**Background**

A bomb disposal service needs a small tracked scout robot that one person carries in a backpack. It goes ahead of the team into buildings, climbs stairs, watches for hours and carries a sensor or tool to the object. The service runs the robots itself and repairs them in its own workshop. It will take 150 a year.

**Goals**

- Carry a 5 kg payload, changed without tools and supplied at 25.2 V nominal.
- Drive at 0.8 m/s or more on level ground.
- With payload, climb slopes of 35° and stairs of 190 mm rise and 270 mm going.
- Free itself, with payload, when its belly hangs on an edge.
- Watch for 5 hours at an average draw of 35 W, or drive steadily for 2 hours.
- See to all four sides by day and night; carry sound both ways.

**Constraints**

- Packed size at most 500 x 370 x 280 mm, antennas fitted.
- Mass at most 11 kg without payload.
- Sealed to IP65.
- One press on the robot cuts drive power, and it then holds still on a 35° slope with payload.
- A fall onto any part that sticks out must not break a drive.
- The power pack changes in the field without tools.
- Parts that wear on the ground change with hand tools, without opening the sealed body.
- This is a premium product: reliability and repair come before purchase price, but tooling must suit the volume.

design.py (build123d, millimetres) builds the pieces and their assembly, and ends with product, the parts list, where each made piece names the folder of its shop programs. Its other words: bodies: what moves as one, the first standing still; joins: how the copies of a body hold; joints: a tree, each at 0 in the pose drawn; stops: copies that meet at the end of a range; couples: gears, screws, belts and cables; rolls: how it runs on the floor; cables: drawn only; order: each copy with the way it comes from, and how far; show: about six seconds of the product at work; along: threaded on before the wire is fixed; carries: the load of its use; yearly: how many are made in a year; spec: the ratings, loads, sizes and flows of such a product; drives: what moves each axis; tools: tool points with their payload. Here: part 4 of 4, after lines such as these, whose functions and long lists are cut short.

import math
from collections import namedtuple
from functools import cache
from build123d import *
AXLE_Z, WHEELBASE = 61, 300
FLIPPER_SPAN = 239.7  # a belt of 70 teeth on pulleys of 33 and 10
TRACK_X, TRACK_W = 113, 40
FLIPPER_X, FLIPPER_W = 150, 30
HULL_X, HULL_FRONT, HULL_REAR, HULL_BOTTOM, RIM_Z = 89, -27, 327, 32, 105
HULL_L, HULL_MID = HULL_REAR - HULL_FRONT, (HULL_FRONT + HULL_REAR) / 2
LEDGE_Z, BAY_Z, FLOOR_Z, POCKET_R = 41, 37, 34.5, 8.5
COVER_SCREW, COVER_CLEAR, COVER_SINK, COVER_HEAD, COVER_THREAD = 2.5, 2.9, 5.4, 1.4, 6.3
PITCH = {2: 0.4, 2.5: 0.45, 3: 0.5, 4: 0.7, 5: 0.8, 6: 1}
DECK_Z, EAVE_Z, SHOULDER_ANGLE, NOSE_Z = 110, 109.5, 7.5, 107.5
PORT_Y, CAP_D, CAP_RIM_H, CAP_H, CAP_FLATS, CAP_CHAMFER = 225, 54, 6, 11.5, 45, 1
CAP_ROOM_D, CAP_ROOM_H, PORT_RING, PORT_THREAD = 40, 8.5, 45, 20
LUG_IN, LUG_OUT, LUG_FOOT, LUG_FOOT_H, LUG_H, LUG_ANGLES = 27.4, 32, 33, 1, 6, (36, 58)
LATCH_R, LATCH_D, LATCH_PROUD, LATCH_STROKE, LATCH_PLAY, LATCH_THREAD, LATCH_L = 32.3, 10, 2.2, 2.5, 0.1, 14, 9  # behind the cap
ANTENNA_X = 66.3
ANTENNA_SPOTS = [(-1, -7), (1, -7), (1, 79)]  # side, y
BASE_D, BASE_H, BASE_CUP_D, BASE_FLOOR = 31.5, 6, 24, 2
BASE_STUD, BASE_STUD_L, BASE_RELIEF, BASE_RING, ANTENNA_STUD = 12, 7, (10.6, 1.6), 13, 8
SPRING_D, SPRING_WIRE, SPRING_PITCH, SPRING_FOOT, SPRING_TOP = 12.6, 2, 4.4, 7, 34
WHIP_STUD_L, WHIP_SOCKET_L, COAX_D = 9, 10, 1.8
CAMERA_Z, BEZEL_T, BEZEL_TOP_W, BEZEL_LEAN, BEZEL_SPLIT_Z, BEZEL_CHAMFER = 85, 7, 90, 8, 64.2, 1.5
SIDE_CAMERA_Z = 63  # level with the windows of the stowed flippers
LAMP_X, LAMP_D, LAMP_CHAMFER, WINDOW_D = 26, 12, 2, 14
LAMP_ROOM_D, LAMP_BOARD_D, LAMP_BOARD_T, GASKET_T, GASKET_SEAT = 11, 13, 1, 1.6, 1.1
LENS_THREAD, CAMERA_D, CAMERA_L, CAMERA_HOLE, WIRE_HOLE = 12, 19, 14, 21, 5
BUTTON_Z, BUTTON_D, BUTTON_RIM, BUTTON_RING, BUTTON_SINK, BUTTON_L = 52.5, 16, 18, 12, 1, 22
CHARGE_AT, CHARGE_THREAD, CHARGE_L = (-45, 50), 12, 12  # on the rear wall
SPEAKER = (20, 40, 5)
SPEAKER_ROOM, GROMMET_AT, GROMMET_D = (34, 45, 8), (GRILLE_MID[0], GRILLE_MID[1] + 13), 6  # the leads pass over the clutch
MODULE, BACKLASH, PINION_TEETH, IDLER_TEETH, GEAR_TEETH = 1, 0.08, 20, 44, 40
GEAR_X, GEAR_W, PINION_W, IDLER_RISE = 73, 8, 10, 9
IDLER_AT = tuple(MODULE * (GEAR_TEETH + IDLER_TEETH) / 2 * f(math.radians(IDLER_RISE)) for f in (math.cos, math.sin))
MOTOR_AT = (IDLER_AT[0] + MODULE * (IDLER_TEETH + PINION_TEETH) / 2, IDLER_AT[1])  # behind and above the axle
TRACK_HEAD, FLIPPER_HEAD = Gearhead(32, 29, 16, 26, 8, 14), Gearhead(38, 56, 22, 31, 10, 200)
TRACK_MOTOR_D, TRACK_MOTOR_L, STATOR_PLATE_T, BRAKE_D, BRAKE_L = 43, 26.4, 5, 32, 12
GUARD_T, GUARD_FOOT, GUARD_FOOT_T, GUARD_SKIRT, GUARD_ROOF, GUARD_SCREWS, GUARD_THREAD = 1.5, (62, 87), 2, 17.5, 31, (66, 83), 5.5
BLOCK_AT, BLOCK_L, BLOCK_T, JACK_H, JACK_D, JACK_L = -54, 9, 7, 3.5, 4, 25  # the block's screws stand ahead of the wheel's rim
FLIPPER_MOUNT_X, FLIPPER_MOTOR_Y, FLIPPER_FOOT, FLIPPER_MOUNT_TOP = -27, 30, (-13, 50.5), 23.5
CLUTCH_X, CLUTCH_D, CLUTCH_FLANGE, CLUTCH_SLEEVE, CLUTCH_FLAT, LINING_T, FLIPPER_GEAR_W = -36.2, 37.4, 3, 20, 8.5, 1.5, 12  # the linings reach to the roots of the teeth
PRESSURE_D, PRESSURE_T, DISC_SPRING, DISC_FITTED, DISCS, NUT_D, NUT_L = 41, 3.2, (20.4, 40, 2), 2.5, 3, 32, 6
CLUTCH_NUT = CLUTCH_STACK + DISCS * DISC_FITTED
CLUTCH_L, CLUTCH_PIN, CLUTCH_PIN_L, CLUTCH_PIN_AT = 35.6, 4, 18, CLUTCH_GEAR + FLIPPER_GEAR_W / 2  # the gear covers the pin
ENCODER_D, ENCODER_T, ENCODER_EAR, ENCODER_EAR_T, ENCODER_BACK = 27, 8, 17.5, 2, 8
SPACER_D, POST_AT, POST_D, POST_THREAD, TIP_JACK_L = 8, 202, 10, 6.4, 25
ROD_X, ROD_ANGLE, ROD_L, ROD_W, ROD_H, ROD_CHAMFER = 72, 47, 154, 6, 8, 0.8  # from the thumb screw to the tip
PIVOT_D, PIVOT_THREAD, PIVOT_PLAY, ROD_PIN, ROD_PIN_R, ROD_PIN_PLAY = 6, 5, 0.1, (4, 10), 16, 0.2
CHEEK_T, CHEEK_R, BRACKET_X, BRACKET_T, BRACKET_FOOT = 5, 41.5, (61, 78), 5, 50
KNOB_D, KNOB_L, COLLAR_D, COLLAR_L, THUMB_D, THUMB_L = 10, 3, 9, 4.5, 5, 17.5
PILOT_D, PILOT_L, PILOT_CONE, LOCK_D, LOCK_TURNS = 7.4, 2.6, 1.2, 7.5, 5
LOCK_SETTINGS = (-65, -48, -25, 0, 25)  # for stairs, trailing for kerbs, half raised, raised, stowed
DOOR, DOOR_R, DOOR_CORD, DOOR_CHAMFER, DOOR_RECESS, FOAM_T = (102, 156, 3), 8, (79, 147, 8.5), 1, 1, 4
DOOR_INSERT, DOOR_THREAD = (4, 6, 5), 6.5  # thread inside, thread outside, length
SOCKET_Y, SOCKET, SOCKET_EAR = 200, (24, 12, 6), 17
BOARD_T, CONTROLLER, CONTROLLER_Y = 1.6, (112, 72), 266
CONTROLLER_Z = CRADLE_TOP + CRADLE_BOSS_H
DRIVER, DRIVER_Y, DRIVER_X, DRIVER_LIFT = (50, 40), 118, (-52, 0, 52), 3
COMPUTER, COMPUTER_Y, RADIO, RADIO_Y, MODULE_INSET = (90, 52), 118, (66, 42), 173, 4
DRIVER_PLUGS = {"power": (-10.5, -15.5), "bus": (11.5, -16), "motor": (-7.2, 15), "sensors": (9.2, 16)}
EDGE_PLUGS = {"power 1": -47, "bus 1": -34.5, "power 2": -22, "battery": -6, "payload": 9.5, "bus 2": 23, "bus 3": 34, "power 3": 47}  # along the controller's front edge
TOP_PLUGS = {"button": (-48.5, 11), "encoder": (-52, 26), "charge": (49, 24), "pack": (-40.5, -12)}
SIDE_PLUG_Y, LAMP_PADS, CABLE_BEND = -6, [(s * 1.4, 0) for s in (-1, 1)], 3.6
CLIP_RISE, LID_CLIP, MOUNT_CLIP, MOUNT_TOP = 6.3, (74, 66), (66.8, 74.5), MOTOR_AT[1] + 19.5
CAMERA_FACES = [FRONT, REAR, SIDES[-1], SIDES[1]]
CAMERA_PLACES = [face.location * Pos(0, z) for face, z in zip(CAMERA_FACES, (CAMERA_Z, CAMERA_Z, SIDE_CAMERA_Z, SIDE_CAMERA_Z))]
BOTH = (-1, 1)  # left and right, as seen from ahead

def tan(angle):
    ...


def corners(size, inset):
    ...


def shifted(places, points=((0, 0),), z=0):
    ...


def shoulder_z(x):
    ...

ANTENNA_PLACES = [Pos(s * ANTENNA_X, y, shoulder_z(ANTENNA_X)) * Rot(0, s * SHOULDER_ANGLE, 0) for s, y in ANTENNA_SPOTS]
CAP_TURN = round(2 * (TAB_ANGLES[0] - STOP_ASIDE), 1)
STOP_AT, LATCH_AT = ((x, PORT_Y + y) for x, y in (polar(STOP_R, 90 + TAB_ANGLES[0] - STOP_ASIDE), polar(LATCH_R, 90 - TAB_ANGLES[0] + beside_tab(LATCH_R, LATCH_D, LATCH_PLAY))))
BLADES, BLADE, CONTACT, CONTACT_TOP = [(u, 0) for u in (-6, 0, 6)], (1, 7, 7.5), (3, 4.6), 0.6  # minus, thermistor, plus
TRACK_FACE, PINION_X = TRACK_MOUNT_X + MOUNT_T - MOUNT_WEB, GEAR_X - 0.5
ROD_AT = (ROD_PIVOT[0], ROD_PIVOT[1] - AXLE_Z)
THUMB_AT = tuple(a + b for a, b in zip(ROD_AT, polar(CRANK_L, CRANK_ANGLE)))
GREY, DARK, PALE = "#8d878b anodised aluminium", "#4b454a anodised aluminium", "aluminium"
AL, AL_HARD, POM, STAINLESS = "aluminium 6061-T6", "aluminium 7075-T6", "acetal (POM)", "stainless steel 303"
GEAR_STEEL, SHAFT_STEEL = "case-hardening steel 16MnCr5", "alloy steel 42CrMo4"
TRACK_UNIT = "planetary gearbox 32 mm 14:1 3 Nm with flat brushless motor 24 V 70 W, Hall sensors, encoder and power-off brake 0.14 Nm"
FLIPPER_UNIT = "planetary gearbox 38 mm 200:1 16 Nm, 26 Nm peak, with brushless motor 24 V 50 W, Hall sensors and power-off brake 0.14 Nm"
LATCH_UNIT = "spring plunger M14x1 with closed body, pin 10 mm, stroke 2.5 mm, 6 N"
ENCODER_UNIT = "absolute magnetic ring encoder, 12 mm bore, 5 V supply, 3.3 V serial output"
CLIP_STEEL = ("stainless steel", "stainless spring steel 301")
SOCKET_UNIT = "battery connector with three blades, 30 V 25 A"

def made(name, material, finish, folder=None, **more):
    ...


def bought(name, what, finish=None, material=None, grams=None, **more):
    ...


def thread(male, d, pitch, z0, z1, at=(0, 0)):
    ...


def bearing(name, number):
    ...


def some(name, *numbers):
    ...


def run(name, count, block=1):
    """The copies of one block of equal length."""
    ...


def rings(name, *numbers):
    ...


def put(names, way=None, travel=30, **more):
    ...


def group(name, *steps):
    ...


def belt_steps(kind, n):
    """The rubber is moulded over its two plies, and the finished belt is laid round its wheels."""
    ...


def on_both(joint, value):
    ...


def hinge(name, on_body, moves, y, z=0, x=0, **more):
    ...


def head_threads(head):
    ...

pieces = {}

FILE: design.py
for entry in (
    made("Hull tub", AL, DARK), made("Lid", AL, GREY), made("Hatch", AL, GREY), made("Port cap", AL, GREY),
    made("Antenna base", AL, GREY, threads=[thread(True, BASE_STUD, 1, -BASE_RELIEF[1], -BASE_STUD_L)]),
    made("Camera bezel", AL, DARK), made("Side panel", AL, GREY), made("Camera mask", AL, DARK), made("Button panel", AL, DARK),
    made("Left grille", AL, DARK), made("Right grille", AL, DARK),
    made("Camera gasket", "foam", "black foam"),  # closed-cell EPDM sponge
    made("Left motor mount", AL, PALE), made("Right motor mount", AL, PALE), made("Flipper mount", AL, PALE), made("Pinion stay", AL, PALE),
    made("Left carrier", AL, GREY), made("Right carrier", AL, GREY), made("Bearing spacer", AL, PALE), made("Seal sleeve", STAINLESS, "stainless steel"),
    made("Drive shaft", SHAFT_STEEL, "nickel"), made("Pinion", GEAR_STEEL, "steel"), made("Idler gear", GEAR_STEEL, "steel"),
    made("Flipper gear", GEAR_STEEL, "steel"), made("Idler pin", STAINLESS, "stainless steel"),
    made("Cross shaft", "stainless steel 420", "stainless steel"),
    made("Clutch hub", SHAFT_STEEL, "blackened steel", threads=[thread(True, CLUTCH_SLEEVE, 1, CLUTCH_L, CLUTCH_NUT - DISC_FITTED)]), made("Pressure plate", "wear steel 450 HB", "blackened steel"),
    made("Sprocket", POM, "black plastic"), made("Idler wheel", POM, "black plastic"), made("Flipper pulley", POM, "black plastic"),
    made("Tip pulley", POM, "black plastic"), made("Skid", POM, "black plastic"),
    made("Main track", "rubber NR", "black rubber"), made("Flipper track", "rubber NR", "black rubber"),
    made("Idler axle", AL_HARD, GREY), made("Tension block", AL, GREY),
    made("Flipper plate", AL_HARD, DARK), made("Bearing ring", AL_HARD, DARK), made("Flipper hub", SHAFT_STEEL, "zinc steel"),
    made("Flipper spacer", AL_HARD, PALE), made("Tip axle", AL_HARD, PALE, "flipper_spacer"),
    made("Tail rod", AL_HARD, PALE), made("Left tail bracket", AL_HARD, PALE), made("Right tail bracket", AL_HARD, PALE),
    made("Thumb screw", "stainless steel 420", "stainless steel", threads=[thread(True, THUMB_D, PITCH[THUMB_D], -CHEEK_T, -THUMB_L)]),
    made("Battery door", AL, DARK), made("Battery pad", "foam", "black foam"), made("Battery cradle", "PA12", "dark grey plastic"),
    made("Tray", "aluminium 5052-H32", PALE),
    made("Controller board", "FR4", "green plastic"), made("Driver board", "FR4", "green plastic"), made("Lamp board", "FR4", "black plastic"),
    made("Flipper pinion", GEAR_STEEL, "steel"), made("Inner spacer", AL, PALE), made("Flipper rail", POM, "black plastic"), made("Tip fork", AL_HARD, PALE), made("Jack post", AL_HARD, PALE),
    made("Left gear guard", "PA12", "dark grey plastic"), made("Right gear guard", "PA12", "dark grey plastic"), made("Clutch guard", "aluminium 5052-H32", PALE),
    bought("Main cord", "endless woven aramid belt ply 930x18.5x0.8, dipped for rubber", "black fabric", "aramid fabric", 14),
    bought("Flipper cord", "endless woven aramid belt ply 700x13.5x0.8, dipped for rubber", "black fabric", "aramid fabric", 8),
    bought("Track gearhead", TRACK_UNIT, "steel", "steel", 85, threads=head_threads(TRACK_HEAD)), bought("Track gearhead output", TRACK_UNIT, "steel", "steel", 55),
    bought("Track stator", TRACK_UNIT, "black paint", "steel", 100), bought("Track rotor", TRACK_UNIT, "steel", "steel", 55), bought("Track brake", TRACK_UNIT, "zinc steel", "steel", 50),
    bought("Flipper gearhead", FLIPPER_UNIT, "steel", "steel", 205, threads=head_threads(FLIPPER_HEAD)), bought("Flipper gearhead output", FLIPPER_UNIT, "steel", "steel", 155),
    bought("Flipper stator", FLIPPER_UNIT, "black paint", "steel", 130), bought("Flipper rotor", FLIPPER_UNIT, "steel", "steel", 40),
    bought("Flipper brake", FLIPPER_UNIT, "zinc steel", "steel", 50),
    bought("Encoder stator", ENCODER_UNIT, "black plastic", "PA6-GF30", 6), bought("Encoder ring", ENCODER_UNIT, "aluminium", "aluminium", 6),
    # All bearings have rubber seals (2RS), and those outside the hull are stainless
    bearing("Axle bearing", 6804), bearing("Arm bearing", 6805), bearing("Gear bearing", 698), bearing("Tip bearing", 688),
    bought("Shaft seal", "rotary shaft seal 22x30x4 NBR", "black rubber", "rubber NBR", 2), bought("Cross shaft seal", "rotary shaft seal 12x19x5 NBR", "black rubber", "rubber NBR", 1.5),
    bought("Shaft bush", "polymer plain bush 12x14x12", "#d8c84a plastic", "PA6", 0.7), bought("Thrust washer", "polymer thrust washer 12x20x1", "#d8c84a plastic", "PA6", 0.3),
    bought("Stay bush", "polymer plain bush 10x12x6", "#d8c84a plastic", "PA6", 0.3), bought("Cross bush", "polymer plain bush 12x14x8", "#d8c84a plastic", "PA6", 0.5),
    bought("Bore circlip", "circlip DIN 472 32x1.2", *CLIP_STEEL, flexible=True),
    bought("Shaft circlip", "circlip DIN 471 17x1", *CLIP_STEEL, flexible=True),
    bought("Axle circlip", "circlip DIN 471 20x1.2", *CLIP_STEEL, flexible=True),
    bought("Clutch lining", "friction lining 20.2x37.4x1.5", "#6b5a45 plastic", "phenolic laminate", 2),
    # Three springs in series, each 3.1 high free and 2.5 fitted, press with 4.4 kN: the two linings slip at 38 N m, which is 19 N m on the gearbox.
    # The clutch is run in on the bench and then set. Each lining may still lose 0.13 before it slips at the drive's peak, and 0.26 before it slips at the rated torque.
    # The flipper's gear and pinion turn slowly and seldom: their teeth alone carry a bonded film of MoS2 over phosphate, so no grease lies near the linings.
    bought("Disc spring", "disc spring DIN 2093 40x20.4x2", "blackened steel", "spring steel"),
    bought("Clutch nut", "locknut KM4 M20x1", "steel", "steel", threads=[thread(False, CLUTCH_SLEEVE, 1, 0, NUT_L)]),
    bought("Tip shim", "shim ring 8x10x0.5", "stainless steel", "stainless steel 304"), bought("Tip spacer", "bearing spacer 8x10x7", "aluminium", "aluminium"),
    bought("End washer", "washer DIN 9021 5.3x15x1.2", "stainless steel", "stainless steel 304"),
    bought("Lid seal", "O-ring 307x2 EPDM, laid in the rim", "black rubber", "rubber EPDM"), bought("Door seal", "O-ring 137x2 silicone, 40 Shore A, laid in the door", "black rubber", "silicone"),
    bought("Hatch seal", "ORING 52x1.5"), bought("Port seal", "O-ring 45x1.5 silicone, 50 Shore A", "black rubber", "silicone"), bought("Base seal", "ORING 13x1.5"),
    bought("Carrier seal", "ORING 40.5x1.5"), bought("Mount seal", "ORING 4.5x1"), bought("Button seal", "ORING 17x1.5"),
    bought("Button washer", "sealing washer 16x18x0.8 EPDM", "black rubber", "rubber EPDM"),
    bought("Antenna washer", "sealing washer 8x23.6x1 EPDM", "black rubber", "rubber EPDM"),
    bought("Antenna spring", "coaxial spring mount for a whip, M8 at both ends", "chrome", "stainless steel 304", 18,
           threads=[thread(True, ANTENNA_STUD, 1.25, BASE_FLOOR, -BASE_STUD_L), thread(True, ANTENNA_STUD, 1.25, SPRING_TOP, SPRING_TOP + WHIP_STUD_L)]),
    bought("Antenna", "whip antenna 2.4 GHz with M8 socket", "#3d373c plastic", "ASA", 17, threads=[thread(False, ANTENNA_STUD, 1.25, SPRING_TOP, SPRING_TOP + WHIP_SOCKET_L)]),
    bought("Payload socket", "sealed payload socket, four concentric ring contacts, M20x1, 24 V 5 A", "black plastic", "PBT-GF30", 14, threads=[thread(True, PORT_THREAD, 1, 0, -11)]),
    bought("Latch body", LATCH_UNIT, "stainless steel", STAINLESS, 6, threads=[thread(True, LATCH_THREAD, 1, 0, RIM_Z - DECK_Z)]), bought("Latch pin", LATCH_UNIT, "stainless steel", STAINLESS, 4),
    bought("Charge socket", "sealed charging socket M12x1 with screw cap, 30 V 5 A", "black plastic", "PBT-GF30", 8, threads=[thread(True, CHARGE_THREAD, 1, 0, -CHARGE_L)]),
    bought("Door screw", "captive thumb screw M4x8 with folding ring and retaining washer", "stainless steel", STAINLESS, threads=[thread(True, 4, PITCH[4], -DOOR[2] + 1, -DOOR[2] - DOOR_INSERT[2])]),
    bought("Door insert", "stainless thread insert M4 in M6, 5 long", "stainless steel", STAINLESS, threads=[thread(male, d, PITCH[d], 0, DOOR_INSERT[2]) for male, d in zip((False, True), DOOR_INSERT)]),
    bought("Pivot screw", "shoulder screw 6x5, M5", "stainless steel", STAINLESS, threads=[thread(True, PIVOT_THREAD, PITCH[PIVOT_THREAD], 0, 0.5 - ROD_W)]),
    bought("Camera", "wide-angle day and infrared camera module, S-mount M12x0.5, 5 V 1 W", "black plastic", "aluminium", 11, threads=[thread(True, LENS_THREAD, 0.5, 0, 7.5)]),
    bought("Dome", "optical dome 28 mm with flange", "#1f2f2c glass", "PC", 2.5), bought("Lamp window", "infrared filter window 14x1", "#22302a glass", "glass", 0.4),
    bought("Button", "sealed latching push button 16 mm with lit ring, 24 V 2 A", "blackened steel", "stainless steel 304", 12, threads=[thread(True, BUTTON_D, 1, 0, -BUTTON_L)]),
    bought("Button nut", "panel nut M16x1", "steel", "brass", threads=[thread(False, BUTTON_D, 1, 0, 3)]),
    bought("Speaker", "waterproof loudspeaker 20x40, 8 ohm 2 W", "black plastic", "ABS", 7), bought("Microphone", "waterproof microphone module 20x40, 5 V", "black plastic", "ABS", 4),
    bought("Grommet", "sealing grommet for a 6 mm hole", "black rubber", "rubber EPDM"), bought("Lamp grommet", "slit grommet for a 5 mm hole", "black rubber", "rubber EPDM"),
    bought("Breather", "self-adhesive membrane vent 8 mm", "white plastic", "PET"),  # an ePTFE membrane on a PET backing
    bought("Cable clip", "self-adhesive cable clip for 2 mm", "white plastic", "PA6"),
    bought("Battery", "lithium-ion battery pack 7S2P 25.2 V 8 Ah 20 A in a keyed hard case, with protection, thermistor, sunk contacts and pull ribbon", "#2b2f33 plastic", "PC-ABS V0", 780),
    bought("Battery socket", SOCKET_UNIT, "black plastic", "PBT-GF30 V0", 4), bought("Battery contact", SOCKET_UNIT, "brass", "phosphor bronze", 1),
    bought("Computer", "embedded computer module with heat spreader and four camera inputs, 12 V 15 W", "black paint", "aluminium", 120,
           threads=[thread(False, COVER_SCREW, 0.45, 0, 6, at) for at in corners(COMPUTER, MODULE_INSET)]),
    bought("Radio", "IP mesh radio module with three antenna ports, 12 V 8 W", "aluminium", "aluminium", 70,
           threads=[thread(False, COVER_SCREW, 0.45, 0, 6, at) for at in corners(RADIO, MODULE_INSET)]),
    bought("Computer pad", "thermal pad 80x42x1.5", "#7f8fa6 rubber", "silicone", 10), bought("Radio pad", "thermal pad 56x32x1.5", "#7f8fa6 rubber", "silicone", 5),
    bought("Driver spacer", "aluminium spacer 2.7x5x3", "aluminium", "aluminium"), bought("Tray spacer", "aluminium spacer 3.2x6x14", "aluminium", "aluminium"),
    bought("Mount dowel", "ISO2338 3x8", "stainless steel"), bought("Tail pin", "ISO2338 4x10", "stainless steel"), bought("Port stop", "ISO2338 6x8", "stainless steel"),
    bought("Skid washer", "ISO7089 M3", "stainless steel"),
    bought("Clutch pin", "coiled spring pin ISO 8748 4x18", "blackened steel", "spring steel"), bought("Cradle insert", "INSERT M2.5x4"),
    # Screws are stainless A2; those that are not set in locker carry a nylon locking patch, as do the thumb screws
    *(bought(name + " screw", what, "stainless steel") for name, what in (
        ("Lid", "ISO7380 M2.5x8"), ("Hatch", "ISO10642 M2x5"), ("Bezel", "ISO7380 M2.5x10"), ("Panel", "ISO7380 M2.5x8"), ("Mask", "ISO7380 M2.5x5"),
        ("Grille", "ISO7380 M2.5x10"), ("Mount", "ISO10642 M4x12"), ("Gearhead", "ISO10642 M3x8"), ("Carrier", "ISO7380 M2.5x8"), ("Axle", "ISO7380 M4x10"),
        ("Block", "ISO10642 M3x12"), ("Jack", f"ISO4026 M{JACK_D}x{JACK_L}"), ("Skid", "ISO7380 M3x12"), ("Encoder", "ISO7380 M2.5x8"), ("Hub", "ISO7380 M3x6"),
        ("End", "ISO7380 M5x10"), ("Plate", "ISO7380 M4x10"), ("Bracket", "ISO10642 M3x10"), ("Cradle", "ISO7380 M3x8"), ("Post", "ISO7380 M4x8"), ("Tip jack", f"ISO4026 M4x{TIP_JACK_L}"),
        ("Cradle top", "ISO7380 M2.5x5"), ("Driver", "ISO7380 M2.5x10"), ("Tray", "ISO7380 M3x20"), ("Module", "ISO7380 M2.5x6"), ("Guard", "ISO7380 M2.5x6"))),
):
    pieces |= entry

ABOVE, BELOW, AHEAD, BEHIND, LEFT, RIGHT = (0, 0, 1), (0, 0, -1), (0, -1, 0), (0, 1, 0), (-1, 0, 0), (1, 0, 0)
SIDE_LIST = [(1, -1, "left"), (2, 1, "right")]
bodies = {"hull": [], "flipper pinion": ["Flipper pinion-1", "Flipper gearhead output-1"], "flipper rotor": ["Flipper rotor-1"], "cap": ["Port cap-1"], "latch": ["Latch pin-1"],
          "flippers": ["Cross shaft-1", "Clutch hub-1", "Flipper gear-1", "Pressure plate-1", "Clutch nut-1", "Clutch pin-1", "Encoder ring-1"]
          + [c for name, count in (("Clutch lining", 2), ("Disc spring", DISCS), ("Flipper plate", 4), ("Bearing ring", 2), ("Arm bearing outer", 2), ("Flipper hub", 2), ("Hub screw", 24),
                                   ("Thrust washer", 2), ("End washer", 2), ("End screw", 2), ("Flipper spacer", 8), ("Tip axle", 2), ("Plate screw", 20),
                                   ("Tip bearing inner", 4), ("Tip shim", 4), ("Tip spacer", 2), ("Flipper track", 2), ("Flipper cord", 4),
                                   ("Flipper rail", 4), ("Jack post", 2), ("Post screw", 4), ("Tip jack screw", 2), ("Tip fork", 2)) for c in run(name, count)]}
joints = [hinge("flippers", "hull", "flippers", 0), hinge("flipper pinion", "hull", "flipper pinion", FLIPPER_MOTOR_Y), hinge("flipper rotor", "hull", "flipper rotor", FLIPPER_MOTOR_Y),
          {"name": "latch", "type": "slide", "on": "hull", "moves": "latch", "at": [round(LATCH_AT[0], 3), round(LATCH_AT[1], 3), DECK_Z], "axis": [0, 0, -1], "range": [0, LATCH_STROKE],
           "holds_by": ["Latch pin-1", "Latch body-1"]},
          {"name": "cap", "type": "hinge", "on": "hull", "moves": "cap", "at": [0, PORT_Y, DECK_Z], "axis": [0, 0, 1], "range": [0, CAP_TURN], "after": {"latch": LATCH_STROKE},
           "holds_by": ["Latch pin-1", "Port cap-1"]}]
couples = [{"follows": "flipper pinion", "drive": "flippers", "ratio": -GEAR_TEETH / PINION_TEETH, "between": ["Flipper pinion-1", "Flipper gear-1"]},
           {"follows": "flipper rotor", "drive": "flipper pinion", "ratio": FLIPPER_HEAD.ratio, "between": ["Flipper rotor-1", "Flipper gearhead output-1"], "unit": True}]
drives = [{"joint": "flippers", "by": ["Flipper stator-1", "Flipper rotor-1"], "rated": 28, "peak": 33, "speed": 60, "brake": True}]
# Each pinion slides onto its key and is bonded, as a gearhead bears no pressing.
joins = [["Flipper pinion-1", "Flipper gearhead output-1", "glue"], ["Stay bush-1", "Pinion stay-1", "press"], ["Cross bush-1", "Flipper mount-1", "press"], ["Port stop-1", "Lid-1", "press"],
         ["Encoder ring-1", "Cross shaft-1", "glue"], ["Clutch pin-1", "Cross shaft-1", "press"], ["Clutch pin-1", "Clutch hub-1", "press"],
         ["Speaker-1", "Left grille-1", "glue"], ["Microphone-1", "Right grille-1", "glue"], ["Battery pad-1", "Battery door-1", "glue"],
         ["Computer pad-1", "Computer-1", "glue"], ["Radio pad-1", "Radio-1", "glue"],
         ["Breather-1", "Hull tub-1", "glue"], ["Cable clip-1", "Left gear guard-1", "glue"], ["Cable clip-2", "Right gear guard-1", "glue"],
         *([c, "Lid-1", "glue"] for c in some("Cable clip", 3, 4)),
         *([c, "Battery cradle-1", "press"] for c in run("Cradle insert", 6)),  # pressed in hot, so that the nylon flows into their knurls
         *([c, "Hull tub-1", "press"] for c in run("Mount dowel", 8) + run("Grommet", 2) + run("Lamp grommet", 8))]
# On a thread, glue is a sealing locker of medium strength, which a key undoes: where a hole passes through the skin, and on what turns
joins += [[c, holder, "glue"] for name, count, holder in (
    ("Bezel", 8, "Hull tub-1"), ("Grille", 8, "Hull tub-1"), ("End", 2, "Cross shaft-1")) for c in run(name + " screw", count)]
joins += [["Clutch nut-1", "Clutch hub-1", "glue"], *([c, "Lid-1", "glue"] for c in ["Payload socket-1", "Latch body-1", *run("Antenna base", 3)]),
          *([c, "Hull tub-1", "glue"] for c in ["Charge socket-1", *run("Door insert", 4)])]
ROD_PLAY = math.degrees(ROD_PIN_PLAY / 2 / ROD_PIN_R)
ROD_RANGE, ROD_DOWN, LOCK_OPEN = [round(LOCK_SETTINGS[k] + s * ROD_PLAY, 1) for k, s in ((0, -1), (-1, 1))], LOCK_SETTINGS[0], 360 * LOCK_TURNS
stops = [{"joint": joint, "at": at, "between": between} for joint, ends, between in (
    ("latch", (0, LATCH_STROKE), ["Latch pin-1", "Latch body-1"]), ("cap", (0, CAP_TURN), ["Port cap-1", "Port stop-1"])) for at in ends]
for n, s, side in SIDE_LIST:
    one = lambda *names: [f"{name}-{n}" for name in names]
    carrier, mount, bracket = (f"{side.title()} {name}-1" for name in ("carrier", "motor mount", "tail bracket"))
    bodies |= {
        f"{side} drive": one("Drive shaft", "Seal sleeve", "Cross shaft seal", "Sprocket", "Flipper pulley", "Shaft circlip", "Arm bearing inner", "Shaft bush", "Inner spacer") + run("Axle bearing inner", 2, n),
        f"{side} idler gear": one("Idler gear", "Gear bearing outer"), f"{side} pinion": one("Pinion", "Track gearhead output"), f"{side} rotor": one("Track rotor"),
        f"{side} idler": one("Idler wheel") + run("Axle bearing outer", 2, n + 2) + some("Bearing spacer", n + 2) + some("Bore circlip", n + 2),
        f"{side} tip": one("Tip pulley") + run("Tip bearing outer", 2, n), f"{side} tail": one("Tail rod", "Tail pin", "Pivot screw"), f"{side} lock": one("Thumb screw")}
    joints += [hinge(f"{side} track", "hull", f"{side} drive", 0, x=s * TRACK_X), hinge(f"{side} idler gear", "hull", f"{side} idler gear", *IDLER_AT, s * GEAR_X),
               hinge(f"{side} pinion", "hull", f"{side} pinion", *MOTOR_AT, s * GEAR_X), hinge(f"{side} rotor", "hull", f"{side} rotor", *MOTOR_AT, s * GEAR_X),
               hinge(f"{side} idler", "hull", f"{side} idler", WHEELBASE, x=s * TRACK_X), hinge(f"{side} tip", "flippers", f"{side} tip", FLIPPER_SPAN, x=s * FLIPPER_X),
               hinge(f"{side} tail", "hull", f"{side} tail", *ROD_AT, s * ROD_X, range=ROD_RANGE, after={f"{side} lock": LOCK_OPEN}, holds_by=[f"Thumb screw-{n}", bracket]),
               {"name": f"{side} lock", "type": "screw", "on": f"{side} tail", "moves": f"{side} lock", "axis": [-s, 0, 0], "pitch": PITCH[THUMB_D],
                "range": [0, round(360 * (THUMB_L - CHEEK_T) / PITCH[THUMB_D])], "comes_out": True,
                "at": [s * ROD_X, round(THUMB_AT[0], 3), round(AXLE_Z + THUMB_AT[1], 3)]}]
    stops += [{"joint": f"{side} {joint}", "at": at, "between": [f"{name}-{n}", bracket]}
              for joint, at, name in (("tail", ROD_RANGE[0], "Tail pin"), ("tail", ROD_RANGE[1], "Tail pin"), ("lock", 0, "Thumb screw"))]
    couples += [{"follows": f"{side} idler gear", "drive": f"{side} track", "ratio": -GEAR_TEETH / IDLER_TEETH, "between": one("Idler gear", "Drive shaft")},
                {"follows": f"{side} pinion", "drive": f"{side} idler gear", "ratio": -IDLER_TEETH / PINION_TEETH, "between": one("Pinion", "Idler gear")},
                {"follows": f"{side} rotor", "drive": f"{side} pinion", "ratio": TRACK_HEAD.ratio, "between": one("Track rotor", "Track gearhead output"), "unit": True},
                # The belts run round with their wheels, and a tip pulley also turns as its flipper swings
                {"follows": f"{side} idler", "drive": f"{side} track", "between": one("Idler wheel", "Sprocket"), "belt": f"Main track-{n}"},
                {"follows": f"{side} tip", "drive": f"{side} track", "between": one("Tip pulley", "Flipper pulley"), "belt": f"Flipper track-{n}"}]
    drives += [{"joint": f"{side} track", "by": one("Track stator", "Track rotor"), "rated": 3, "peak": 6, "speed": 1050, "brake": True}]
    # The ring of a bearing that turns is pressed; the one that stands is a push fit, shut in between shoulders and circlips.
    joins += [[*two, "press"] for two in (
        one("Gear bearing outer", "Idler gear"), (f"Idler pin-{n}", mount), (f"Shaft seal-{n}", carrier),
        one("Arm bearing inner", "Sprocket"), one("Arm bearing outer", "Bearing ring"), one("Tail pin", "Tail rod"), one("Shaft bush", "Drive shaft"), one("Cross shaft seal", "Drive shaft"),
        *((c, holder) for name, block, holder in (
            ("Axle bearing inner", n, f"Drive shaft-{n}"),
            ("Axle bearing inner", n + 2, f"Idler axle-{n}"),
            ("Axle bearing outer", n + 2, f"Idler wheel-{n}"), ("Tip bearing outer", n, f"Tip pulley-{n}")) for c in run(name, 2, block)))]
    joins += [[*one("Seal sleeve", "Drive shaft"), "glue"], [*one("Pinion", "Track gearhead output"), "glue"], [*one("Pivot screw", "Tail rod"), "glue"]]
    joins += [[f"{belt} track-{n}", c, "overmould"] for belt in ("Main", "Flipper") for c in run(belt + " cord", 2, n)]
    joins += [[c, f"{name}-{n}", "glue"] for block, name in ((2 * n - 1, "Bearing ring"), (2 * n, "Flipper hub")) for c in run("Hub screw", 6, block)]
CAMERA_HOLDERS = run("Camera bezel", 2) + run("Side panel", 2)
for n, holder in enumerate(CAMERA_HOLDERS, 1):
    joins += [[c, holder, "glue"] for c in some("Camera", n) + some("Dome", n) + run("Lamp window", 2, n) + run("Lamp board", 2, n) + run("Mask screw", 6, n)]

order = [
    put("Hull tub-1"), put(run("Mount dowel", 8), BELOW, 12), put(run("Door insert", 4), BELOW), put(run("Mount seal", 8), ABOVE, 75), put("Breather-1", AHEAD), put("Charge socket-1", BEHIND),
    put("Button seal-1", AHEAD), put("Button panel-1", AHEAD), put("Button washer-1", AHEAD), put("Button-1", AHEAD), put("Button nut-1", BEHIND, 14),
    group("flipper drive", put("Flipper mount-1"), put("Cross bush-1", RIGHT),
          put(["Flipper gearhead-1", "Flipper gearhead output-1", "Flipper stator-1", "Flipper rotor-1", "Flipper brake-1"], RIGHT, 40),
          put(run("Gearhead screw", 4, 3), LEFT), put("Flipper pinion-1", LEFT), put(["Encoder stator-1", "Encoder ring-1"], RIGHT, 95), put(run("Encoder screw", 2), RIGHT),
          group("stay", put("Pinion stay-1"), put("Stay bush-1", RIGHT)), put("@stay", LEFT)),
    put("@flipper drive", ABOVE, 80), put(run("Mount screw", 4, 2), BELOW),
    # The clutch is pinned to its shaft and set on the bench; both then go in through the seat of the left carrier.
    group("clutch", put("Clutch hub-1"), put("Cross shaft-1", RIGHT, 130), put("Clutch pin-1", ABOVE),
          *(put(c, LEFT, 130) for c in ("Clutch lining-1", "Flipper gear-1", "Clutch lining-2", "Pressure plate-1", *run("Disc spring", DISCS), "Clutch nut-1"))),
    put("@clutch", LEFT, 260), put("Clutch guard-1", ABOVE), put(run("Guard screw", 2, 3), ABOVE)]
for n, s, side in SIDE_LIST:
    one = lambda *names: [f"{name}-{n}" for name in names]
    out, back = (s, 0, 0), (-s, 0, 0)
    order += [
        group(f"{side} motor", put(f"{side.title()} motor mount-1"), put(one("Track gearhead", "Track gearhead output", "Track stator", "Track rotor", "Track brake"), back),
              put(run("Gearhead screw", 4, n), out), put(one("Pinion"), out),
              group(f"{side} idler gear", put(one("Idler gear")), put(rings("Gear bearing", n), back), put(one("Idler pin"), out)), put(f"@{side} idler gear", out)),
        put(f"@{side} motor", path=[[0, 0, 5], [0, 45, 0], [-s * 5, 0, 0], [0, 0, 75]]), put(run("Mount screw", 2, n), BELOW),
        group(f"{side} carrier", put(f"{side.title()} carrier-1"), put(rings("Axle bearing", 2 * n), back, 45), put(one("Bearing spacer"), back, 45), put(one("Inner spacer"), back, 45),
              put(rings("Axle bearing", 2 * n - 1), back), put(one("Bore circlip"), back), put(one("Carrier seal"), back), put(one("Shaft seal"), out),
              group(f"{side} shaft", put(one("Drive shaft")), put(one("Cross shaft seal"), back), put(one("Shaft bush"), out)),
              put(f"@{side} shaft", back, 80), put(one("Seal sleeve"), out, 45)),
        put(f"@{side} carrier", out, 95), put(run("Carrier screw", 8, n), out),
        put(f"{side.title()} gear guard-1", path=[[0, 0, 3], [-s * 8.5, 0, 0], [0, 0, 45]]), put(run("Guard screw", 2, n), ABOVE), put(one("Cable clip"), ABOVE),
        put(one("Idler axle"), BEHIND, 68), put(run("Axle screw", 2, n), out),
        group(f"{side} tensioner", put(one("Tension block")), put(one("Jack screw"), AHEAD, 25)), put(f"@{side} tensioner", out), put(run("Block screw", 2, n), out)]
order += [
    put(run("Driver spacer", 12), ABOVE, 70), *(put(c, path=[[0, 0, 70]]) for c in run("Driver board", 3)), put(run("Driver screw", 12), ABOVE, 70),
    group("cradle", put("Battery cradle-1"), put(run("Cradle insert", 6), ABOVE)), put("@cradle", ABOVE, 70), put(run("Cradle screw", 4), ABOVE, 70),
    put(["Battery socket-1", *run("Battery contact", 3)], ABOVE), put("Controller board-1", ABOVE), put(run("Cradle top screw", 6), ABOVE), put(run("Grommet", 2), AHEAD)]
for n, (holder, face) in enumerate(zip(CAMERA_HOLDERS, CAMERA_FACES), 1):
    out, back = tuple(face.z_dir), tuple(-face.z_dir)
    order += [group(f"camera {n}", put(holder), put(some("Camera", n) + run("Lamp board", 2, n), back), put(some("Dome", n) + run("Lamp window", 2, n), out),
                    put(some("Camera mask", n), out), put(run("Mask screw", 6, n), out), put(some("Camera gasket", n), back)),
              put(f"@camera {n}", out), put(run("Bezel screw", 4, n) if n < 3 else run("Panel screw", 2, n - 2), out), put(run("Lamp grommet", 2, n), back, 6)]
order += [
    group("left grille", put("Left grille-1"), put("Speaker-1", BEHIND)), group("right grille", put("Right grille-1"), put("Microphone-1", BEHIND)),
    put("@left grille", AHEAD), put("@right grille", AHEAD), put(run("Grille screw", 8), AHEAD),
    group("tray", put("Tray-1"), put(["Computer-1", "Radio-1"], ABOVE), put(run("Module screw", 8), BELOW), put(["Computer pad-1", "Radio pad-1"], ABOVE)),
    group("lid", put("Lid-1"), put("Payload socket-1", ABOVE), put("Port stop-1", ABOVE), put("Port seal-1", ABOVE),
          put("Port cap-1", ABOVE, 20, turn={"at": [0, PORT_Y, DECK_Z], "axis": [0, 0, 1], "angle": CAP_TURN - 2}), put(["Latch body-1", "Latch pin-1"], BELOW),
          *(put(some(name, n), (s * tan(SHOULDER_ANGLE), 0, 1))
            for n, (s, _) in enumerate(ANTENNA_SPOTS, 1) for name in ("Base seal", "Antenna base", "Antenna washer", "Antenna spring")),
          put(some("Cable clip", 3, 4), BELOW), put(run("Tray spacer", 4), BELOW), put("@tray", BELOW), put(run("Tray screw", 4), BELOW)),
    put("Lid seal-1", ABOVE), put("@lid", ABOVE, 40), put(run("Lid screw", 22), ABOVE),
    put("Hatch seal-1", ABOVE), put("Hatch-1", ABOVE), put(run("Hatch screw", 8), ABOVE)]
for n, s, side in SIDE_LIST:
    one = lambda *names: [f"{name}-{n}" for name in names]
    out, back = (s, 0, 0), (-s, 0, 0)
    order += [
        put(one("Skid"), out, 40), put(run("Skid washer", 4, n), out, 45), put(run("Skid screw", 4, n), out, 45), put(one("Sprocket"), out, 75),
        group(f"{side} idler", put(one("Idler wheel")), put(rings("Axle bearing", 2 * n + 4), back, 45), put(some("Bearing spacer", n + 2), back, 45),
              put(rings("Axle bearing", 2 * n + 3), back), put(some("Bore circlip", n + 2), back)),
        # The belts are endless: each is hung on its front wheel and lifted over the rear one, whose axle is slid forward; a ball-ended key then turns the jack screw from the side.
        put(f"@{side} idler", out, 50), put(one("Axle circlip"), out), *belt_steps("Main", n),
        group(f"{side} inner arm", put(some("Flipper plate", 2 * n - 1)), put(one("Bearing ring"), out), put(run("Hub screw", 6, 2 * n - 1), back), put(rings("Arm bearing", n), back),
              put(run("Flipper spacer", 4, n) + one("Tip axle", "Jack post"), out), put(run("Plate screw", 5, 2 * n - 1) + some("Post screw", 2 * n - 1), back),
              put(one("Tip jack screw"), AHEAD, 25), put(run("Flipper rail", 2, n), out)),
        put(f"@{side} inner arm", out, 40), put(one("Flipper pulley"), out), put(one("Shaft circlip"), out),
        group(f"{side} tip", put(one("Tip pulley")), put(rings("Tip bearing", 2 * n - 1), back), put(one("Tip spacer"), out), put(rings("Tip bearing", 2 * n), out),
              put(some("Tip shim", 2 * n - 1), back), put(some("Tip shim", 2 * n), out), put(one("Tip fork"), AHEAD)),
        put(f"@{side} tip", out), *belt_steps("Flipper", n), put(one("Thrust washer"), out),
        group(f"{side} outer arm", put(some("Flipper plate", 2 * n)), put(one("Flipper hub"), back), put(run("Hub screw", 6, 2 * n), out)),
        put(f"@{side} outer arm", out), put(run("Plate screw", 5, 2 * n) + some("Post screw", 2 * n), out), put(one("End washer"), out), put(one("End screw"), out),
        put(f"{side.title()} tail bracket-1", BEHIND), put(run("Bracket screw", 2, n), BEHIND),
        group(f"{side} tail", put(one("Tail rod")), put(one("Tail pin"), back)), put(f"@{side} tail", out, 12), put(one("Pivot screw"), back, 15), put(one("Thumb screw"), back, 20)]
order += [
    *(put(some("Antenna", n), (s * tan(SHOULDER_ANGLE), 0, 1)) for n, (s, _) in enumerate(ANTENNA_SPOTS, 1)),
    put("Battery-1", BELOW, 55), group("door", put("Battery door-1"), put(["Door seal-1", "Battery pad-1"], ABOVE)), put("@door", BELOW), put(run("Door screw", 4), BELOW)]


def lead(d, finish, *corners):
    """A cable in the hull: straight between its corners, and bent round each."""
    points = [Vector(c) for c in corners]
    ways = [(b - a).normalized() for a, b in zip(points, points[1:])]
    through, radius = [(points[0], ways[0])], CABLE_BEND * d
    for p, a, b in zip(points[1:], ways, ways[1:]):
        reach = radius * tan(a.get_angle(b) / 2)
        middle = p + (b - a).normalized() * (math.hypot(radius, reach) - radius)
        through += [(p - a * reach, a), (middle, (a + b).normalized()), (p + b * reach, b)]
    through.append((points[-1], ways[-1]))
    return {"d": d, "finish": finish + " rubber", "through": [["hull", [round(v, 2) for v in p], [round(v, 3) for v in way]] for p, way in through]}


def rising(x, y, foot, top):
    return (x, y, foot), (x, y, top)


def from_driver(n, plug, top):
    u, v = DRIVER_PLUGS[plug]
    return rising(DRIVER_X[n - 1] + u, DRIVER_Y + v, LEDGE_Z + DRIVER_LIFT + BOARD_T, top)

def from_edge(plug, ahead, aside=0, inset=6):
    return [(EDGE_PLUGS[plug] + aside, y, LOW_RUN) for y in (CONTROLLER_Y - CONTROLLER[1] / 2 + inset, ahead)]


def from_top(plug, ahead):
    x, v = TOP_PLUGS[plug]
    return *rising(x, CONTROLLER_Y + v, CONTROLLER_Z + BOARD_T, HIGH_RUN), (x, ahead, HIGH_RUN)


def from_side(side, x):
    return [(side * u, CONTROLLER_Y + SIDE_PLUG_Y, LOW_RUN) for u in (CONTROLLER[0] / 2 - 6, x)]


def into(size, side, x, y, z):
    """From a run at x into the socket strip of computer or radio."""
    return (side * x, y, z), (side * (size[0] / 2 - 2), y, z)


# Every lead ends in a plug. Those of lamps, speaker and microphone are JST SH, 4.1 across corners, and pass their holes before the grommets go in
# The leads to the lid have the slack to lift it by 60 and unplug them: their loops hang beside the battery and over the drivers, behind the guarded gears
LOW_RUN, DATA_RUN, COAX_RUN, HIGH_RUN, LOOP_X = 85.6, 95.3, RIM_Z - CLIP_RISE, 102.3, 65
CLIPPED_RUN, PACK_RUN, BRAKE_X = AXLE_Z + MOUNT_TOP + GUARD_FOOT_T + CLIP_RISE, CONTROLLER_Z - 0.5, TRACK_FACE - TRACK_HEAD.length - TRACK_MOTOR_L - BRAKE_L / 2
MOTOR_PLUG = (TRACK_FACE - TRACK_HEAD.length - STATOR_PLATE_T / 2, MOTOR_AT[0] + TRACK_MOTOR_D / 2 + 3, AXLE_Z + MOTOR_AT[1])
CHARGE_Y = CONTROLLER_Y + TOP_PLUGS["charge"][1]
CAMERA_BACK, COAX_DROP = GASKET_SEAT - CAMERA_L, (COAX_RUN - shoulder_z(ANTENNA_X)) / math.cos(math.radians(SHOULDER_ANGLE))
# Rails:  battery, 25.2 V (21 to 29.4), 20 A, through the socket and a 20 A fuse on the controller; its thermistor has the third blade and a lead.
#         charging, 29.4 V 4 A from the rear socket, through a 5 A fuse and a diode on the controller to the battery, with the robot on or off.
#         motor bus, 25.2 V, 8 A peak to each track and 3 A to the flippers, behind a high-side switch that the latching front button opens: the button is the stop.
#         12 V, 3 A, step-down on the controller, for computer and radio.   5 V, step-down: 1.5 A on the controller, 0.6 A on each driver for its sensors.
#         3.3 V, 0.2 A, a regulator on each board.
#         payload, 25.2 V from the motor bus, fused at 3 A, behind a switch of its own: the rings stay dead until a payload's signature resistor is sensed, and die when it falls silent.
#         The port has a CAN bus of its own, apart from the drives': its transceiver stands 60 V, behind a resettable fuse and a surge diode on each line.
# Loads:  left track motor, its Hall sensors and encoder: driver 1, a motor lead and a sensor lead; right track motor: driver 2, likewise.
#         flipper motor and its Hall sensors: driver 3, likewise. Each driver has a power lead and a bus lead (CAN and enable) from the controller.
#         three brakes, 24 V 0.25 A each: a low-side switch and a 0.5 A fuse on the motor's own driver, two cores of its sensor lead and a short lead on from the motor's plug.
#         They close without power, so the stop holds the robot where it stands. Flipper encoder: the controller, encoder lead.
#         button and its ring: the controller, button lead. Cameras, speaker and microphone: the computer, a lead each.
#         lamps, 5 V 50 mA: their camera's lamp output. Antennas: the radio, a coaxial lead each. There is no fan: the fins cool.
# Ground: the battery's minus meets the hull at a plated hole of each driver, through its spacer and a masked thread.
cables = [
    *(lead(3, colour, (u, SOCKET_Y + SOCKET[1] / 2, PACK_RUN), (u, 210, PACK_RUN), *from_edge("battery", 225, s * 2.5, 10)[::-1])
      for colour, (u, _), s in zip(("black", "red"), BLADES[::2], BOTH)),
    lead(1.5, "white", *from_top("pack", 222), *((TOP_PLUGS["pack"][0], y, PACK_RUN) for y in (212, 186)), (0, 186, PACK_RUN), (0, SOCKET_Y - SOCKET[1] / 2, PACK_RUN)),
    lead(3, "red", *rising(TOP_PLUGS["charge"][0], CHARGE_Y, CONTROLLER_Z + BOARD_T, HIGH_RUN), *rising(72, CHARGE_Y, CHARGE_AT[1], HIGH_RUN)[::-1],
         *((-CHARGE_AT[0], y, CHARGE_AT[1]) for y in (CHARGE_Y, HULL_REAR - CHARGE_L))),
    lead(3, "grey", (PORT_THREAD / 2, PORT_Y, 101), (44, PORT_Y, 99), (44, 202, 94), (EDGE_PLUGS["payload"], 202, LOW_RUN + 3), from_edge("payload", 202)[0]),
    lead(4, "red", *from_edge("power 1", 205), (-54, 170, 76), *from_driver(1, "power", 76)[::-1]),
    lead(4, "red", *from_edge("power 2", 165), *from_driver(2, "power", 80)[::-1]),
    lead(4, "red", *from_edge("power 3", 205), (58, 150, 63), *from_driver(3, "power", 63)[::-1]),
    lead(2.5, "grey", *from_edge("bus 1", 165), *from_driver(1, "bus", 80)[::-1]),
    lead(2.5, "grey", *from_edge("bus 2", 165), *from_driver(2, "bus", 80)[::-1]),
    lead(2.5, "grey", *from_edge("bus 3", 175), (55, 150, 76), *from_driver(3, "bus", 76)[::-1]),
    *(lead(d, colour, *from_driver(n, plug, MOTOR_PLUG[2] + up), (s * MOTOR_PLUG[0], 109, MOTOR_PLUG[2] + up), (s * MOTOR_PLUG[0], MOTOR_PLUG[1], MOTOR_PLUG[2] + up))
      for n, s, _ in SIDE_LIST for d, colour, plug, up in ((4, "black", "motor", 2.5), (2.5, "blue", "sensors", -3.5))),
    lead(4, "black", *from_driver(3, "motor", LOW_RUN), (41, 70, LOW_RUN + 1), (41, FLIPPER_MOTOR_Y + 6, LOW_RUN + 1)),
    lead(2.5, "blue", *from_driver(3, "sensors", LOW_RUN), (47, 70, LOW_RUN + 1), (47, FLIPPER_MOTOR_Y + 6, LOW_RUN + 1)),
    lead(2, "black", (50, FLIPPER_MOTOR_Y, LOW_RUN + 1), *rising(58.5, FLIPPER_MOTOR_Y, AXLE_Z + BRAKE_D / 2, LOW_RUN + 1)[::-1]),
    *(lead(2, "black", *((s * x, y, MOTOR_PLUG[2]) for x, y in ((MOTOR_PLUG[0] - STATOR_PLATE_T / 2, MOTOR_PLUG[1] - 1), (BRAKE_X, MOTOR_PLUG[1] - 1), (BRAKE_X, MOTOR_AT[0] + BRAKE_D / 2)))) for s in BOTH),
    lead(2.5, "blue", *from_top("encoder", 55), *rising(FLIPPER_MOUNT_X + ENCODER_T / 2, 6, AXLE_Z + 12, HIGH_RUN)[::-1]),
    lead(2, "yellow", *from_top("button", 75), *rising(-5, 8.5, 48, HIGH_RUN)[::-1], (-5, HULL_FRONT - BEZEL_T + BUTTON_SINK + BUTTON_L, 48)),
    lead(3, "red", *from_side(1, 70), (70, 205, DATA_RUN), *into(COMPUTER, 1, 70, 133, DATA_RUN)),
    lead(3, "red", *from_side(-1, 70), (-70, 205, DATA_RUN), *into(RADIO, -1, 70, 182, DATA_RUN)),
    lead(3, "blue", *into(COMPUTER, -1, 56, 133, DATA_RUN)[::-1], *into(RADIO, -1, 56, 164, DATA_RUN)),
    lead(2.5, "black", (0, HULL_FRONT - CAMERA_BACK, CAMERA_Z), (0, 0, CAMERA_Z), (10, 22, DATA_RUN), (53.5, 66, DATA_RUN), *into(COMPUTER, 1, 53.5, 103, DATA_RUN)),
    lead(2.5, "black", (0, HULL_REAR + CAMERA_BACK, CAMERA_Z + 5), (0, 304, CAMERA_Z + 5), (-20, 300, COAX_RUN), (-66, 300, COAX_RUN), (-66, 200, HIGH_RUN), (-66, 150, HIGH_RUN),
         *into(COMPUTER, -1, 66, 117, DATA_RUN)),
    *(lead(2.5, "black", (s * (HULL_X + CAMERA_BACK), HULL_MID, SIDE_CAMERA_Z), *((s * LOOP_X, y, z) for y, z in ((HULL_MID, SIDE_CAMERA_Z), (176, 59), (176, 84), (146, 76), (125, 76))),
           *into(COMPUTER, s, LOOP_X, 125, DATA_RUN)) for s in BOTH),
    *(lead(1.5, "white", *(p.position for u, z in ((6, CAMERA_BACK), (6, CAMERA_BACK - 7), (LAMP_X, CAMERA_BACK - 7), (LAMP_X, GASKET_SEAT)) for p in shifted([place], [(s * u, 0)], z)))
      for place in CAMERA_PLACES for s in BOTH),
    *(lead(1.8, "white", *((s * GROMMET_AT[0], y, GROMMET_AT[1]) for y in (HULL_FRONT - SPEAKER_ROOM[2] + SPEAKER[2], -16)), (s * MOUNT_CLIP[0], 0, CLIPPED_RUN),
           (s * MOUNT_CLIP[0], 98, CLIPPED_RUN), (s * 71, 98, 72), (s * 71, 111.5, 72), *into(COMPUTER, s, 71, 111.5, DATA_RUN)) for s in BOTH),
    *(lead(COAX_D, "brown", *((place * Pos(0, 0, z)).position for z in (SPRING_TOP + WHIP_SOCKET_L, COAX_DROP)), (s * x, y + 30, COAX_RUN), *into(RADIO, s, x, socket, COAX_RUN))
      for place, (s, y), x, socket in zip(ANTENNA_PLACES, ANTENNA_SPOTS, (LID_CLIP[0], LID_CLIP[0], 66), (173, 178, 168))),
]

product = {
    "name": "Backpackable tracked scout robot",
    "yearly": 150,
    "pieces": pieces, "bodies": bodies, "joins": joins, "joints": joints, "stops": stops, "couples": couples, "drives": drives, "cables": cables, "order": order,
    "tools": [{"on": "Lid-1", "at": [0, PORT_Y, DECK_Z + LUG_H], "payload_kg": 5}],
    "carries": [{"on": ["Lid-1"], "newtons": 50}],
    # It stands on the cleats of its belts, in which the sprockets roll; each side has its own drive, and it steers by their difference
    "rolls": {"along": [0, -1, 0], "wheels": [["left track", "Sprocket-1"], ["right track", "Sprocket-2"]], "driven_by": "left track"},
    "show": [{"move": on_both("track", 360), "seconds": 1.5}, {"move": on_both("lock", LOCK_OPEN), "seconds": 0.5},
             {"move": {"flippers": 180, **on_both("tail", ROD_DOWN)}, "seconds": 2}, {"move": on_both("lock", 0), "seconds": 0.5},
             {"move": {"flippers": 140, **on_both("track", 900)}, "seconds": 2}],
    "spec": {"grams": 9700, "volts": 25.2, "watts": 35, "run_hours": 5, "ip": 65},
}
